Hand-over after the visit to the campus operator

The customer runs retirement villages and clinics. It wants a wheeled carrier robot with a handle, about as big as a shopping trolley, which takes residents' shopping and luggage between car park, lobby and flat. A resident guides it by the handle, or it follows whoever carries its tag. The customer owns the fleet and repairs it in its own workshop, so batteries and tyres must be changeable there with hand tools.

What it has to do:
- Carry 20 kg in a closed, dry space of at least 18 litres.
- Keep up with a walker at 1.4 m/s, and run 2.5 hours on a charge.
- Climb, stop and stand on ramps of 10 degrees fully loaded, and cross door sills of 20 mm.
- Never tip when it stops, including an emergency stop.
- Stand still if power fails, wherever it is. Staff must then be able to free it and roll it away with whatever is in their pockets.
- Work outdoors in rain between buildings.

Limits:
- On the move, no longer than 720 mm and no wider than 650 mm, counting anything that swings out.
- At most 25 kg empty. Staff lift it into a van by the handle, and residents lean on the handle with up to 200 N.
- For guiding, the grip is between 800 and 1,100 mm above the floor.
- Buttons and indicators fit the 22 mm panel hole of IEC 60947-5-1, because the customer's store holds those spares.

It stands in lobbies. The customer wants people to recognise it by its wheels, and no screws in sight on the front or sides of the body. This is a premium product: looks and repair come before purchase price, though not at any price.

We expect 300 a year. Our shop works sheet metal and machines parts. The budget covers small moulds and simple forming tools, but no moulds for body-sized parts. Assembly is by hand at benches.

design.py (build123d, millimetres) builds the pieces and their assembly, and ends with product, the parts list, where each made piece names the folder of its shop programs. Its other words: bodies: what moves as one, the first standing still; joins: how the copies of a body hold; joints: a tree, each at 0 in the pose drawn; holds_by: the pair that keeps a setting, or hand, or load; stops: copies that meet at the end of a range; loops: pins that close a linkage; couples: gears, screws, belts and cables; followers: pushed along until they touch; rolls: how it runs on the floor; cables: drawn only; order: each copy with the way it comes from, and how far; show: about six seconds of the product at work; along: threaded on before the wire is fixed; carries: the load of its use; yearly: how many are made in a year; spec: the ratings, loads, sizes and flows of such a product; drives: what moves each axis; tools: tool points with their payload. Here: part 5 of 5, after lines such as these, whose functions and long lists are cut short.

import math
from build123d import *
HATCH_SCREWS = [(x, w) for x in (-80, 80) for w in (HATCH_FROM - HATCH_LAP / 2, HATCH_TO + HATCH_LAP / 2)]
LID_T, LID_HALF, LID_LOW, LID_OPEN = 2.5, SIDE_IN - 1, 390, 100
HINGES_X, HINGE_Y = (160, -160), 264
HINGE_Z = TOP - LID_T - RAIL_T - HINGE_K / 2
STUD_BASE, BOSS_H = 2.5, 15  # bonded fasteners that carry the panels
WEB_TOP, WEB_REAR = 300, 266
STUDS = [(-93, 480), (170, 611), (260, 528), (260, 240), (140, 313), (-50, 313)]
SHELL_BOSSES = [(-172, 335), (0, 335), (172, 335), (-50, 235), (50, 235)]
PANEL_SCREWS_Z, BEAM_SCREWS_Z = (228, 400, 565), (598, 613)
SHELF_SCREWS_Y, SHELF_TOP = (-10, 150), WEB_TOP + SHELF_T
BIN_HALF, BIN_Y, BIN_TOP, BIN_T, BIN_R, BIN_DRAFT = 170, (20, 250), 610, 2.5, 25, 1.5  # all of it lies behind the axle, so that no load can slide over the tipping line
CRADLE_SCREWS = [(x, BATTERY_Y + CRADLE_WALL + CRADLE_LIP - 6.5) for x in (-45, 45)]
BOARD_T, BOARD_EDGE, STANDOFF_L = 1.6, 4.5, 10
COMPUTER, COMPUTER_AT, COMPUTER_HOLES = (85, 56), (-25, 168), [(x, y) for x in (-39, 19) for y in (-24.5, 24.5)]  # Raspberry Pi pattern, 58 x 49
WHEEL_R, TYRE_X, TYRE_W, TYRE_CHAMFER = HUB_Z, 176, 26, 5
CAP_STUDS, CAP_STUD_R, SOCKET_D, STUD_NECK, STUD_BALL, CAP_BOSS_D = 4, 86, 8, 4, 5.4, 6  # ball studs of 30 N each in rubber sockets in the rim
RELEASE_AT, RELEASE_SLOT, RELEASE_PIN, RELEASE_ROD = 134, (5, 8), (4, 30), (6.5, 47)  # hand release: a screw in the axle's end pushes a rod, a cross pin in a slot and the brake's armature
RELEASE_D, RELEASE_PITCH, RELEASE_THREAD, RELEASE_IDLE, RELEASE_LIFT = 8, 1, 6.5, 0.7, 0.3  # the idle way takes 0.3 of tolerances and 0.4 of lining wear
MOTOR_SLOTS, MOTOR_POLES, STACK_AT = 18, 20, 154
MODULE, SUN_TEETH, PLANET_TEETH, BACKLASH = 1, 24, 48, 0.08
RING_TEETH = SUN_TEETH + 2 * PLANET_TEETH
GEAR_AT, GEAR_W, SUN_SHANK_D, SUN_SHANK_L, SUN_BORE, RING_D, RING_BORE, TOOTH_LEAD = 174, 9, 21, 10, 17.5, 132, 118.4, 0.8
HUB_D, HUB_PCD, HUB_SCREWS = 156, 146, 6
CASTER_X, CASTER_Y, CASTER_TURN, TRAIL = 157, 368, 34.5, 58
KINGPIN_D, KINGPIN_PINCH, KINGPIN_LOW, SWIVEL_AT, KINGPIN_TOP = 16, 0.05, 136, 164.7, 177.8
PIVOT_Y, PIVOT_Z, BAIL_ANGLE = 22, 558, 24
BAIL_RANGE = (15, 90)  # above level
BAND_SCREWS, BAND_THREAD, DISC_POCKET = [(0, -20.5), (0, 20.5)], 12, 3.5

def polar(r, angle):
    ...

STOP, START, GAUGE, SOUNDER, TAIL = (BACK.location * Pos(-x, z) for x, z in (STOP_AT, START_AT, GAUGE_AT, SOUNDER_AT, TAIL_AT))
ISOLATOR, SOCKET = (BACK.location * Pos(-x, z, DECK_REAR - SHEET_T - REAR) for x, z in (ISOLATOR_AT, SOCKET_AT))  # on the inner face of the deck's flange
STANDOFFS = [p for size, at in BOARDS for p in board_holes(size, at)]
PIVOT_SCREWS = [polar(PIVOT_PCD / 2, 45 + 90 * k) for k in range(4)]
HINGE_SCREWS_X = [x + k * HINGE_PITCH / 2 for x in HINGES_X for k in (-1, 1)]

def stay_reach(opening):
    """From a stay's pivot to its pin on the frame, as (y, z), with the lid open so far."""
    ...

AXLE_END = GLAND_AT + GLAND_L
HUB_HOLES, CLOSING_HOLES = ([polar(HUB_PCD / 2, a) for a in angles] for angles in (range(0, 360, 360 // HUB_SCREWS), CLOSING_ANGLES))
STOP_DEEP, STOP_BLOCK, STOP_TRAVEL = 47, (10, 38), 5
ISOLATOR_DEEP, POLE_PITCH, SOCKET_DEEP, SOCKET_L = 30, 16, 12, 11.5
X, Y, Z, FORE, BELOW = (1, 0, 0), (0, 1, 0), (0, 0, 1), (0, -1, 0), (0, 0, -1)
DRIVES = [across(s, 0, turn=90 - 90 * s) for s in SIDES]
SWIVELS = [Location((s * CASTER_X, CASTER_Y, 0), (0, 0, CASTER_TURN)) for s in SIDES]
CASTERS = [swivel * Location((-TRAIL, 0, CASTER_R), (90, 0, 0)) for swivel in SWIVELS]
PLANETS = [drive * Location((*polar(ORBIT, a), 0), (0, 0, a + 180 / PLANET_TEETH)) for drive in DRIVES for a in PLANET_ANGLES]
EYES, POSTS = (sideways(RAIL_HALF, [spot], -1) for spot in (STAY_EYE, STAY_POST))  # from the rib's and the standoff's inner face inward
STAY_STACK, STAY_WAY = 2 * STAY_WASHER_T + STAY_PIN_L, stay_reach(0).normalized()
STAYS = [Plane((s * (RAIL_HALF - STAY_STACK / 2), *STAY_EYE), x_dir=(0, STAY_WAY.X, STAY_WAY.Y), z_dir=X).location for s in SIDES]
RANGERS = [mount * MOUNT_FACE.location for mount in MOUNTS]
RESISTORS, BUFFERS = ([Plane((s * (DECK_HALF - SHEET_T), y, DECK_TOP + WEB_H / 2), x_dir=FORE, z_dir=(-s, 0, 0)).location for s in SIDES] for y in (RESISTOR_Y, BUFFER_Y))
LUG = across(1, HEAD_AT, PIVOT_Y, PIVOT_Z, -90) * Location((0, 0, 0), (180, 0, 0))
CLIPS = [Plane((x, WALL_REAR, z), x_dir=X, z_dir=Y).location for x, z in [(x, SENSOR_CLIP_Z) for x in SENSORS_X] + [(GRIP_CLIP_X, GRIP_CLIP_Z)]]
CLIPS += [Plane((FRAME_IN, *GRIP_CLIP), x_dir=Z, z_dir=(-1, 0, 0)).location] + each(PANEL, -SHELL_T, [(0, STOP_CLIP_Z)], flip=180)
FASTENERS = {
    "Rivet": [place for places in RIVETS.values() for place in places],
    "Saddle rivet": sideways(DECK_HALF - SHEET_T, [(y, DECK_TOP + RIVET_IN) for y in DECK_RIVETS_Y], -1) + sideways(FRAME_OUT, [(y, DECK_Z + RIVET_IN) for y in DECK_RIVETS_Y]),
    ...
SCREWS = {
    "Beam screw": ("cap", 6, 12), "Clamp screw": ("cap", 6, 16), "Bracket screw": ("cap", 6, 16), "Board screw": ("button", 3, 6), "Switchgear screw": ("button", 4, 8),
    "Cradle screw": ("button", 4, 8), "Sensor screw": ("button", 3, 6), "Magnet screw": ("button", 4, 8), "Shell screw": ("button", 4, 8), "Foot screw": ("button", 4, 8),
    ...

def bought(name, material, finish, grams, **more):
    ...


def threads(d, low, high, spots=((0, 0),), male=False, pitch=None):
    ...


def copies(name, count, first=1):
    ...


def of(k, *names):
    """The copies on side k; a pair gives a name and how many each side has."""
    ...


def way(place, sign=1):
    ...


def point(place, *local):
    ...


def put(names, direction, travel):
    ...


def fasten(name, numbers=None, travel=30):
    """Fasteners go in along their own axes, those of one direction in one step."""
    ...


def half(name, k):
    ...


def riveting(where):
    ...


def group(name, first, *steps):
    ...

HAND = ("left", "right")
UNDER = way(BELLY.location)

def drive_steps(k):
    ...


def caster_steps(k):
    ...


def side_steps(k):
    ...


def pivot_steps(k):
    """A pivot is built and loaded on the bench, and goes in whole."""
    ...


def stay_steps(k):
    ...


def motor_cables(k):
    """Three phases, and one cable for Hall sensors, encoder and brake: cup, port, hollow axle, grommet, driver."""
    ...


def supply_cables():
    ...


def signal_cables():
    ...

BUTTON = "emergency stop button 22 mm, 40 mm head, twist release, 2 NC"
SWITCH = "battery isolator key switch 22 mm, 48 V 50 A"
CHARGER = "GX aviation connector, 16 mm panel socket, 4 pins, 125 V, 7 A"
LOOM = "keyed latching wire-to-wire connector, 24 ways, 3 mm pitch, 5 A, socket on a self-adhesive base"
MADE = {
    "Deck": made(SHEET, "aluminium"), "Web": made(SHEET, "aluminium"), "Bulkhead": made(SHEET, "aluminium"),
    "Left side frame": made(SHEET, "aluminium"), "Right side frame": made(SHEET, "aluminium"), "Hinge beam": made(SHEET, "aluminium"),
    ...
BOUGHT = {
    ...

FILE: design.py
    "Sounder": bought("sealed keyed snap-in piezo buzzer 22 mm, 80 dB, 5 V 0.1 W", "pa6", "black plastic", 6),
    "Panel socket": bought(LOOM, "pa6", "black plastic", 7), "Panel plug": bought(LOOM, "pa6", "black plastic", 6),
    "Stop button body": bought(BUTTON, "pa6", "yellow plastic", 14, threads=threads(22, -13, -0.5, male=True, pitch=1.5)), "Stop button head": bought(BUTTON, "pa6", "red plastic", 14),
    "Stop button nut": bought(BUTTON, "pa6", "grey plastic", 4, threads=threads(22, -8, -2, pitch=1.5)), "Stop button contacts": bought(BUTTON, "pa6", "grey plastic", 28),
    "Isolator": bought(SWITCH, "pa6, copper studs", "black plastic", 45, threads=threads(22, 0, 12, male=True, pitch=1.5)), "Isolator key": bought(SWITCH, "pa6", "red plastic", 5),
    "Isolator nut": bought(SWITCH, "pa6", "black plastic", 1.2, threads=threads(22, 2, 6, pitch=1.5)),
    "Charging socket": bought(CHARGER, "zinc alloy, nickel plated", "nickel", 12.2, threads=threads(16, 0, SOCKET_L, male=True, pitch=1)),
    "Socket nut": bought(CHARGER, "brass, nickel plated", "nickel", 1.4, threads=threads(16, 2, 4, pitch=1)),
    "Socket cap": bought("captive rubber dust cap for a 16 mm panel socket", "rubber EPDM", "black rubber", 1.5, flexible=True),
    "Grommet": bought("rubber grommet for a 30 mm hole, 30 x 24, 2 mm panel", "rubber", "black rubber", 3.3, flexible=True),
    "Standoff": {"bought": f"STANDOFF M3x{STANDOFF_L}"}, "Computer standoff": {"bought": f"STANDOFF M2.5x{STANDOFF_L}"},
    **{f"{name} nut": {"bought": "CLINCH M4"} for name in ("Cradle", "Panel", "Foot", "Housing", "Shelf")},
    "Rivet": bought("blind rivet 4 x 8, dome, aluminium, grip 3 to 5", "aluminium AlMg3.5", "aluminium", 0.7, set=True),
    **{f"{name} rivet": bought("blind rivet 4 x 10, dome, stainless steel A2, grip 4.5 to 6.5, 2.7 kN in shear", "stainless steel 304", "stainless steel", 1.6, set=True) for name in ("Saddle", "Tie")},
    **{f"{name} nut": bought("bonding fastener, female M4 x 15, base 16", "steel", "zinc steel", 4.5, threads=threads(4, 0, BOSS_H)) for name in ("Shell", "Hatch")},
    "Side stud": bought("bonding fastener, male M4 x 8, perforated base 20", "steel", "zinc steel", 5.5, threads=threads(4, STUD_BASE, STUD_BASE + 8, male=True)),
    "Side nut": bought("serrated flange nut M4, class 8, zinc plated", "steel, class 8", "zinc steel", 1.46, threads=threads(4, 0, 4.6)),
    # Every screw in a tapped hole takes a medium threadlocker, except those in the plastics' bonded nuts.
    **{name: {"bought": f"{dict(cap='ISO4762', button='ISO7380', countersunk='ISO10642')[kind]} M{d}x{length}"} for name, (kind, d, length) in SCREWS.items()},
}

BODIES, JOINS, JOINTS, COUPLES, LOOPS, FOLLOWERS, STOPS = {"frame": ["Deck-1"]}, [], [], [], [], [], []
for k, hand in enumerate(HAND):
    n, axle_at = k + 1, point(DRIVES[k], 0, 0, TYRE_X)
    BODIES[f"{hand} wheel"] = of(k, "Hub shell", "Ring gear", "Shaft seal", "Shell bearing outer", "Hub cover", "O-ring", "Cover bearing outer", "Rim", "Tyre", "Hub cap", ("Cover screw", HUB_SCREWS),
                                 ("Closing screw", len(CLOSING_HOLES)), ("Ball stud", CAP_STUDS), ("Cap socket", CAP_STUDS))
    BODIES[f"{hand} rotor"] = of(k, "Rotor hub", "Motor rotor", "Sun gear", "Encoder ring", "Brake disc", ("Rotor bearing outer", 2))
    BODIES[f"{hand} swivel"] = of(k, "Kingpin", "Swivel bearing inner", "Kingpin circlip", "Caster fork", "Caster cheek", "Caster bearing inner", ("Liner screw", 3), ("Post screw", 2))
    BODIES[f"{hand} caster wheel"] = of(k, "Caster rim", "Caster tyre", "Retainer", "Caster bearing outer", "Caster bearing balls", ("Caster bearing seal", 2))  # the balls go round at half the wheel's speed
    JOINTS += [{"name": f"{hand} {name}", "type": "hinge", "on": on, "moves": f"{hand} {name}", "at": at, "axis": list(axis)} for name, on, at, axis in (
        ("wheel", "frame", axle_at, X), ("rotor", "frame", point(DRIVES[k], 0, 0, STACK_AT), X), ("swivel", "frame", point(SWIVELS[k], 0, 0, SWIVEL_AT), Z),
        ("caster wheel", f"{hand} swivel", point(CASTERS[k]), way(CASTERS[k])))]
    for j, gear_copy, inner_ring, outer_ring, pin in zip(range(3), *[of(k, (name, 3)) for name in ("Planet gear", "Planet bearing inner", "Planet bearing outer", "Planet pin")]):
        name = f"{hand} planet {j + 1}"
        BODIES[name] = [gear_copy, outer_ring]
        JOINTS.append({"name": name, "type": "hinge", "on": "frame", "moves": name, "at": point(PLANETS[3 * k + j], 0, 0, GEAR_AT + GEAR_W / 2), "axis": list(X)})
        COUPLES.append({"follows": name, "drive": f"{hand} wheel", "ratio": RING_TEETH / PLANET_TEETH, "between": [gear_copy, f"Ring gear-{n}"]})
        JOINS += [[outer_ring, gear_copy, "snap"], [inner_ring, pin, "press"], [pin, f"Carrier-{n}", "press"]]
    COUPLES.append({"follows": f"{hand} rotor", "drive": f"{hand} planet 1", "ratio": -PLANET_TEETH / SUN_TEETH, "between": [f"Sun gear-{n}", f"Planet gear-{3 * k + 1}"]})
    JOINS += [[a, f"{b}-{n}", how] for names, b, how in (
        (["Motor stator"], "Stator cup", "glue"), (["Encoder head"], "Brake", "glue"), (["Motor rotor", "Encoder ring"], "Rotor hub", "glue"),
        ([("Rotor bearing outer", 2)], "Rotor hub", "glue"), ([("Rotor bearing inner", 2), "Potting"], "Axle", "glue"),  # the bearings with a retaining compound that lets go when warmed
        (["Sun gear"], "Rotor hub", "press"), ([("Cable bush", 2), "Keeper pin"], "Axle", "press"),
        (["Ring gear", "Shaft seal", "Shell bearing outer"], "Hub shell", "press"), (["Cover bearing outer"], "Hub cover", "press"), (["Tyre"], "Rim", "overmould"), (["Arch wall"], "Bulge", "glue"),
        (["Swivel bearing outer"], "Caster bracket", "press"), (["Caster bearing outer", "Retainer"], "Caster rim", "press"),
        ([("Caster bearing seal", 2)], "Caster bearing outer", "press"), (["Caster tyre"], "Caster rim", "overmould"), (["Pivot bush", "Stop pin"], "Pivot housing", "press"), (["Stop sleeve"], "Stop pin", "glue"),
        ([("Shelf nut", len(SHELF_SCREWS_Y))], "Web", "press")) for a in of(k, *names)]
    JOINS += [[a, f"{hand.title()} side panel-1", "glue"] for a in of(k, ("Side stud", len(STUDS)), "Mudguard", "Outer strip") + [f"{hand.title()} tab-1"]]
    JOINS += [[a, f"{hand.title()} side frame-1", "press"] for a in of(k, ("Panel nut", len(PANEL_SCREWS_Z)), ("Housing nut", len(PIVOT_SCREWS)), "Stay post")]
    JOINS += [[a, b, "snap"] for a, b in zip(of(k, ("Ball stud", CAP_STUDS)), of(k, ("Cap socket", CAP_STUDS)))]
    JOINS += [[f"Foot nut-{n}", "Belly bracket-1", "press"], [f"Bumper-{n}", "Shelf-1", "glue"], *[[f"Lid rib-{n}", b, "glue"] for b in ("Lid-1", "Lid rail-1", "Lid brace-1")]]
    BODIES[f"{hand} release"], BODIES[f"{hand} armature"] = of(k, "Release screw", "Release seal"), of(k, "Brake armature", "Release pin", "Release rod")
    inward, turn = way(DRIVES[k], -1), 360 * (RELEASE_IDLE + RELEASE_LIFT) / RELEASE_PITCH
    JOINTS += [{"name": f"{hand} release", "type": "screw", "on": "frame", "moves": f"{hand} release", "at": point(DRIVES[k], 0, 0, AXLE_END), "axis": inward, "pitch": RELEASE_PITCH,
                "range": [0, turn], "holds_by": of(k, "Release seal", "Axle")},
               {"name": f"{hand} armature", "type": "slide", "on": "frame", "moves": f"{hand} armature", "at": point(DRIVES[k], 0, 0, RELEASE_AT), "axis": inward, "range": [0, RELEASE_LIFT]}]
    FOLLOWERS.append({"joint": f"{hand} armature", "between": of(k, "Release rod", "Release screw"), "toward": -1})  # by the brake's own springs
    STOPS += [{"joint": f"{hand} armature", "at": at, "between": of(k, "Brake armature", other)} for at, other in ((0, "Brake disc"), (RELEASE_LIFT, "Brake"))]
    STOPS.append({"joint": f"{hand} release", "at": 0, "between": of(k, "Release screw", "Keeper pin")})
    BODIES[f"{hand} stay"] = [f"Stay-{n}"]
    JOINTS.append({"name": f"{hand} stay", "type": "hinge", "on": "lid", "moves": f"{hand} stay", "at": point(STAYS[k]), "axis": list(X)})
    LOOPS.append({"between": [f"{hand} stay", "frame"], "type": "slot", "at": point(STAYS[k], stay_reach(0).length, 0, 0), "axis": list(X), "along": [0, round(STAY_WAY.X, 5), round(STAY_WAY.Y, 5)]})
JOINS += [[a, "Deck-1", "press"] for a in copies("Standoff", len(STANDOFFS)) + copies("Computer standoff", len(COMPUTER_HOLES)) + copies("Cradle nut", len(CRADLE_SCREWS))]
JOINS += [[a, "Front shell-1", "glue"] for a in copies("Shell nut", len(SHELL_BOSSES)) + copies("Hatch nut", len(HATCH_SCREWS))]
JOINS += [[a, b, "glue"] for a, b in zip(copies("Cable clip", len(CLIPS)), ["Bulkhead-1"] * (len(CLIPS) - 2) + ["Left side frame-1", "Rear panel-1"])]
JOINS += [[a, b, "glue"] for a, b in zip(copies("Light barrier", len(RANGERS)), copies("Range sensor", len(RANGERS)))]
SNAPPED = [*copies("Drop sensor", 2), *copies("Corner sensor", 2), "Tail sensor-1", "Start button-1", "Charge gauge-1", "Sounder-1"]
JOINS += [[a, "Rear panel-1", "snap"] for a in SNAPPED] + [["Panel socket-1", "Rear panel-1", "glue"], ["Socket cap-1", "Charging socket-1", "press"]]
JOINS += [["Lid rail-1", "Lid-1", "glue"]]  # an elastic adhesive, which lets the polycarbonate grow with heat; drawn without its 0.5 of thickness
JOINS += [["Lid brace-1", "Lid-1", "glue"], ["Strike plate-1", "Lid-1", "glue"], ["Gasket-1", "Bulkhead-1", "glue"], ["Battery pad-1", "Battery-1", "glue"]]
JOINS += [["Gutter-1", "Hinge beam-1", "glue"], ["Ledge seal-1", "Hinge beam-1", "glue"], ["Bin-1", "Shelf-1", "rests"]]
BODIES["bail"] = ["Bail-1", "Grip lug-1"] + [copy for k in (0, 1) for copy in of(k, "Pivot disc", "Pivot shaft", "Friction washer", ("Shim", 2), ("Disc spring", 2), "Pivot circlip",
                                                                                 "Pivot screw", ("Band screw", len(BAND_SCREWS)))]
BODIES["lid"] = ["Lid-1", "Lid rail-1", "Lid brace-1", "Strike plate-1", *copies("Lid rib", 2), *copies("Hinge moving leaf", len(HINGES_X)), *copies("Lid screw", len(HINGE_SCREWS_X)),
                 *copies("Stay screw", 2), *copies("Stay washer", 2), *copies("Stay washer", 2, 5), *copies("Stay spacer", 2), *copies("Stay nut", 2)]
BODIES["stop button"], BODIES["isolator"] = ["Stop button head-1"], ["Isolator key-1"]
BAIL_ENDS = [end - BAIL_ANGLE for end in BAIL_RANGE]

TRAILING, RUN = 90 - (180 + CASTER_TURN), 900

product = {
    "name": "Carrier robot",
    "yearly": 300,
    "pieces": {**{name: {"folder": name.lower().replace(" ", "_"), **piece} for name, piece in MADE.items()}, **BOUGHT},
    "bodies": BODIES,
    "joins": JOINS,
    "joints": [
        # Two friction washers hold 6.2 N m against the 3.3 of the bail's weight; 24 N at the grip raises it, and the casters stay down.
        {"name": "bail", "type": "hinge", "on": "frame", "moves": "bail", "at": [0, PIVOT_Y, PIVOT_Z], "axis": list(X), "range": BAIL_ENDS, "holds_by": ["Friction washer-1", "Pivot housing-1"]},
        # Two hinges hold 3 N m against the 2.1 of the lid's weight, so 5 N at the catch shuts it. It opens fully only with the bail under 35 degrees above level.
        {"name": "lid", "type": "hinge", "on": "frame", "moves": "lid", "at": [0, HINGE_Y, HINGE_Z], "axis": [-1, 0, 0], "range": [0, LID_OPEN], "holds_by": ["Hinge moving leaf-1", "Hinge fixed leaf-1"]},
        {"name": "stop button", "type": "slide", "on": "frame", "moves": "stop button", "at": point(STOP), "axis": list(FORE), "range": [0, STOP_TRAVEL], "holds_by": ["Stop button head-1", "Stop button body-1"]},
        {"name": "isolator", "type": "hinge", "on": "frame", "moves": "isolator", "at": point(ISOLATOR), "axis": list(Y), "range": [0, 90], "holds_by": ["Isolator key-1", "Isolator-1"]},
        *JOINTS,
    ],
    "loops": LOOPS,
    "stops": [*[{"joint": "bail", "at": end, "between": ["Pivot disc-1", "Stop sleeve-1"]} for end in BAIL_ENDS], *STOPS,
              {"joint": "lid", "at": 0, "between": ["Strike plate-1", "Catch magnet-1"]}, {"joint": "lid", "at": LID_OPEN, "between": ["Stay-1", "Stay spacer-3"]}],
    "couples": COUPLES,
    "followers": FOLLOWERS,
    "rolls": {"along": list(FORE), "wheels": [[f"{hand} {wheel}", f"{tyre}-{k + 1}"] for wheel, tyre in (("wheel", "Tyre"), ("caster wheel", "Caster tyre")) for k, hand in enumerate(HAND)]},
    # A 10 degree slope with full load asks 5.9 N m of each wheel going up, and 5.3 to stand; a brake holds 10 N m there, and 8 while it slips: 110 N for both against 73 N of slope.
    # The motors make every stop, and the brakes shut under 0.3 m/s. If a driver fails at speed, its one brake gives 55 N; the casters lift at 75 N (empty, bail upright) to 142 N (loaded).
    # The stop on 10 degrees needs the centre of mass 0.24 of its height behind the axle. It is 0.34 with 20 kg in the bin's middle, 0.30 with 20 kg 200 long at its front wall and the bail upright.
    # Without power the hub caps are pulled off and each release screw is given one turn with a coin; the robot then rolls by its bail. It tries both brakes at each start, and won't run while one is free.
    "drives": [{"joint": f"{hand} wheel", "by": of(k, "Motor stator", "Motor rotor"), "rated": 6.5, "peak": 12, "speed": 570, "brake": True} for k, hand in enumerate(HAND)],
    "tools": [{"on": "Bin-1", "at": [0, sum(BIN_Y) / 2, WEB_TOP + 100], "payload_kg": 20}],
    "carries": [{"on": ["Bin-1"], "newtons": 200}],
    # Rail 24 V, 25 A: battery, fuse, isolator (4 mm2), with insulated receptacles on all blades and studs. The capped charging socket goes to the pack's fused charge port, whose diode keeps its pins dead.
    # Rail 24 V drives, 2 x 8 A: from the contactor to each driver board (2.5 mm2); each board feeds its motor's three phases (17 A peak) and its brake (0.5 A to open, 0.17 to hold).
    # From 30 V, or when the pack is full or cold, each driver switches its braking resistor (2 A, 60 W, white cable) across that rail.
    # Rail 24 V buffered, on each driver (orange cable): 15 J keep its logic, gates and brake alive through a whole stop, which takes 7 J, when the supply fails.
    # Rail 24 V control, 1 A: from the isolator to the control board (2.5 mm2), which has a 2 A fuse of its own. The contactor's grey cable carries its coil and a lead to the drives' rail,
    # which is charged through 22 ohm before the contactor closes, and read to find a welded contact.
    # By the tilt sensor, speed and ramp fall from 1.44 m/s and 1.2 m/s2 on the level to 0.6 m/s and 0.6 m/s2 on 10 degrees downhill; backward they are 0.4 and 0.8. The longest stop, over a crest, takes 2.4 s.
    # Stop, category 1, two channels (yellow wires): either NC contact starts the ramp; by timers in hardware, one cuts each driver's gate supply and brake after 2.55 s, the other the contactor after 2.7 s.
    # The watchdog, a loss of supply and the charger's plug, which bridges two pins of the socket (blue cable), do the same. Only the start button arms the robot again; its light and the sounder tell the state.
    # Rail 5 V, 2 A: the control board's converter feeds the computer, four range sensors and two radios, each on a grey multicore cable of its own. The bail's grip lead is white.
    # Two range sensors look down ahead through the infrared-clear lid, for obstacles and steps; two look up, and see to the top of the upright bail from 0.4 m ahead.
    # One plug on a service loop joins the rear panel: stop button, start button, sounder, charge gauge (24 V), a tail sensor, two corner sensors that watch where the casters swing,
    # and two drop sensors, which see an edge 214 behind the casters; these stop in 100. A knock, or a wheel that needs more current than the slope explains, stops the robot too.
    # Rail 5 V on each driver: Hall sensors and encoder, which share the black cable with the brake. A grey cable with CAN and the stop line joins each driver to the control board; all three have crystals.
    "cables": [*motor_cables(0), *motor_cables(1), *supply_cables(), *signal_cables()],
    "order": [
        {"put": ["Deck-1"]}, *fasten("Cradle nut"), put(copies("Standoff", len(STANDOFFS)) + copies("Computer standoff", len(COMPUTER_HOLES)), BELOW, 20), put(copies("Grommet", 2), Z, 30),
        *[group(f"{hand} web", f"Web-{k + 1}", *fasten("Shelf nut", half("Shelf nut", k)), put(f"Braking resistor-{k + 1}", way(RESISTORS[k]), 30), *fasten("Resistor screw", half("Resistor screw", k)),
                put(f"Buffer-{k + 1}", way(BUFFERS[k]), 30), *fasten("Buffer screw", half("Buffer screw", k))) for k, hand in enumerate(HAND)],
        put([f"@{hand} web" for hand in HAND], Z, 40), *riveting("webs"), put(copies("Saddle", 2), Z, 30), *fasten("Saddle rivet", half("Saddle rivet", 0)), *fasten("Tie rivet"),
        put("Bulkhead-1", FORE, 40), *riveting("bulkhead"),
        *[put(f"Bulge-{k + 1}", way(DRIVES[k]), 120) for k in (0, 1)], *riveting("bulges"), *[put(f"Arch wall-{k + 1}", way(DRIVES[k]), 60) for k in (0, 1)],
        group("foot", "Belly bracket-1", *fasten("Foot nut", travel=15)), put("@foot", BELOW, 200), put("Cradle hook-1", BELOW, 200), *riveting("foot"),
        *[step for k, hand in enumerate(HAND) for step in (group(f"{hand} frame", f"{hand.title()} side frame-1", *fasten("Panel nut", half("Panel nut", k)), *fasten("Stay post", [k + 1]),
                                                                     *fasten("Housing nut", half("Housing nut", k))), put(f"@{hand} frame", way(DRIVES[k]), 40))],
        *riveting("sides"), *fasten("Saddle rivet", half("Saddle rivet", 1)), put("Axle beam-1", BELOW, 200), *fasten("Beam screw"),
        *drive_steps(0), *drive_steps(1), *fasten("Clamp screw"),
        *caster_steps(0), *caster_steps(1), *fasten("Bracket screw"),
        put(copies("Driver board", 2) + ["Computer-1", "Contactor-1", "Fuse holder-1"], Z, 460), {"put": ["Control board-1"], "path": [[0, 0, 40], [0, 30, 0], [0, 0, 420]]},
        *fasten("Board screw", travel=130), *fasten("Computer screw"), *fasten("Switchgear screw"),
        put(["Isolator-1", "Isolator key-1"], FORE, 60), put("Isolator nut-1", Y, 40), put("Charging socket-1", FORE, 40), put("Socket nut-1", Y, 20), put("Socket cap-1", Y, 20),
        *[group(f"ranger {n}", f"Sensor bracket-{n}", put(f"Range sensor-{n}", way(place), 20), *fasten("Sensor screw", (2 * n - 1, 2 * n))) for n, place in enumerate(RANGERS, 1)],
        put([f"@ranger {k + 1}" for k in range(len(RANGERS))], Y, 60), *riveting("rangers"), put(copies("Light barrier", len(RANGERS)) + copies("Radio", 2) + ["Catch magnet-1", "Gasket-1"], FORE, 60),
        *fasten("Sensor screw", range(2 * len(RANGERS) + 1, len(FASTENERS["Sensor screw"]) + 1)), *fasten("Magnet screw"), *fasten("Cable clip", range(1, len(CLIPS))),
        group("front", "Front shell-1", *fasten("Shell nut"), *fasten("Hatch nut")), put("@front", (0, -UNDER[1], UNDER[2]), 450), *fasten("Shell screw"), *fasten("Foot screw"),
        *side_steps(0), *side_steps(1),
        group("handle", "Bail-1", *[put(f"Pivot disc-{k + 1}", way(DRIVES[k], -1), 40) for k in (0, 1)], *fasten("Band screw")), put("@handle", Z, 160),
        *pivot_steps(0), *pivot_steps(1), put("Grip lug-1", way(LUG), 20), *fasten("Pivot screw", travel=60),
        # all leads but the rear panel's are laid and plugged here, while the bay is open
        group("roof", "Shelf-1", put(copies("Bumper", 2), FORE, 20)), put("@roof", Z, 480), *fasten("Shelf screw"),
        group("tub", "Bin-1", put("Apron-1", FORE, 30), *riveting("apron")), put("@tub", Z, 480),
        group("cover", "Lid-1", put(copies("Lid rib", 2), (0, 0.7, -0.7), 40), put("Lid rail-1", BELOW, 30), put(["Lid brace-1", "Strike plate-1"], Y, 30),
              *[put(of(k, "Hinge fixed leaf", "Hinge moving leaf", "Hinge pin"), BELOW, 40) for k in range(len(HINGES_X))], *fasten("Lid screw"),
              put("Hinge beam-1", Y, 40), *fasten("Hinge screw"), put("Gutter-1", FORE, 20), put("Ledge seal-1", Y, 20),
              *fasten("Stay screw"), *fasten("Stay washer", (1, 2)), *fasten("Stay spacer", (1, 2)), *[put(f"Stay-{k + 1}", way(EYES[k]), 30) for k in (0, 1)], *fasten("Stay washer", (5, 6)), *fasten("Stay nut")),
        put("@cover", Z, 380), *fasten("Hinge beam screw"),
        *stay_steps(0), *stay_steps(1),
        group("back", "Rear panel-1", put(["Stop button body-1", "Stop button head-1"], Y, 30), put("Stop button nut-1", FORE, 30), put("Stop button contacts-1", FORE, 30),
              put(SNAPPED, Y, 20), put(["Panel socket-1", "Panel plug-1"], FORE, 20), *fasten("Cable clip", [len(CLIPS)])),
        put("@back", Y, 220), *fasten("Panel screw"),  # its one plug is mated while it stands this far off, on the service loop
        group("pack", "Cradle-1", put("Battery-1", Z, 90), put("Battery pad-1", Z, 10)),  # goes in and out through the hatch, its toe first
        {"put": ["@pack"], "path": [[0, 13.5, 0], [0, 0, -8], [0, 1.5, 0], [0, 0, -67], [0, 40, 0], [0, 0, -120]]}, *fasten("Cradle screw"), put("Hatch-1", UNDER, 60), *fasten("Hatch screw"),
    ],
    "show": [
        {"move": {"lid": 85}, "seconds": 1.1}, {"move": {"lid": 0}, "seconds": 0.9},
        {"move": {"bail": 45, "left swivel": TRAILING, "right swivel": TRAILING}, "seconds": 1.2},
        {"move": {"roll": RUN}, "seconds": 2.8},
    ],
    "spec": {"grams": 20000, "volts": 24, "watts": 130, "run_hours": 2.5,
             "loads": [{"on": "Bail-1", "newtons": 200}, {"on": "Bail-1", "newtons": 300, "way": list(Z)},  # leant on; lifted empty into a car
                       {"on": "Caster tyre-1", "newtons": 350, "way": list(Z)},  # loaded, off a sill of 20
                       {"on": "Caster tyre-1", "newtons": 490, "way": [0, *[round(v, 3) for v in polar(1, 46)]]}]},  # and onto it
}
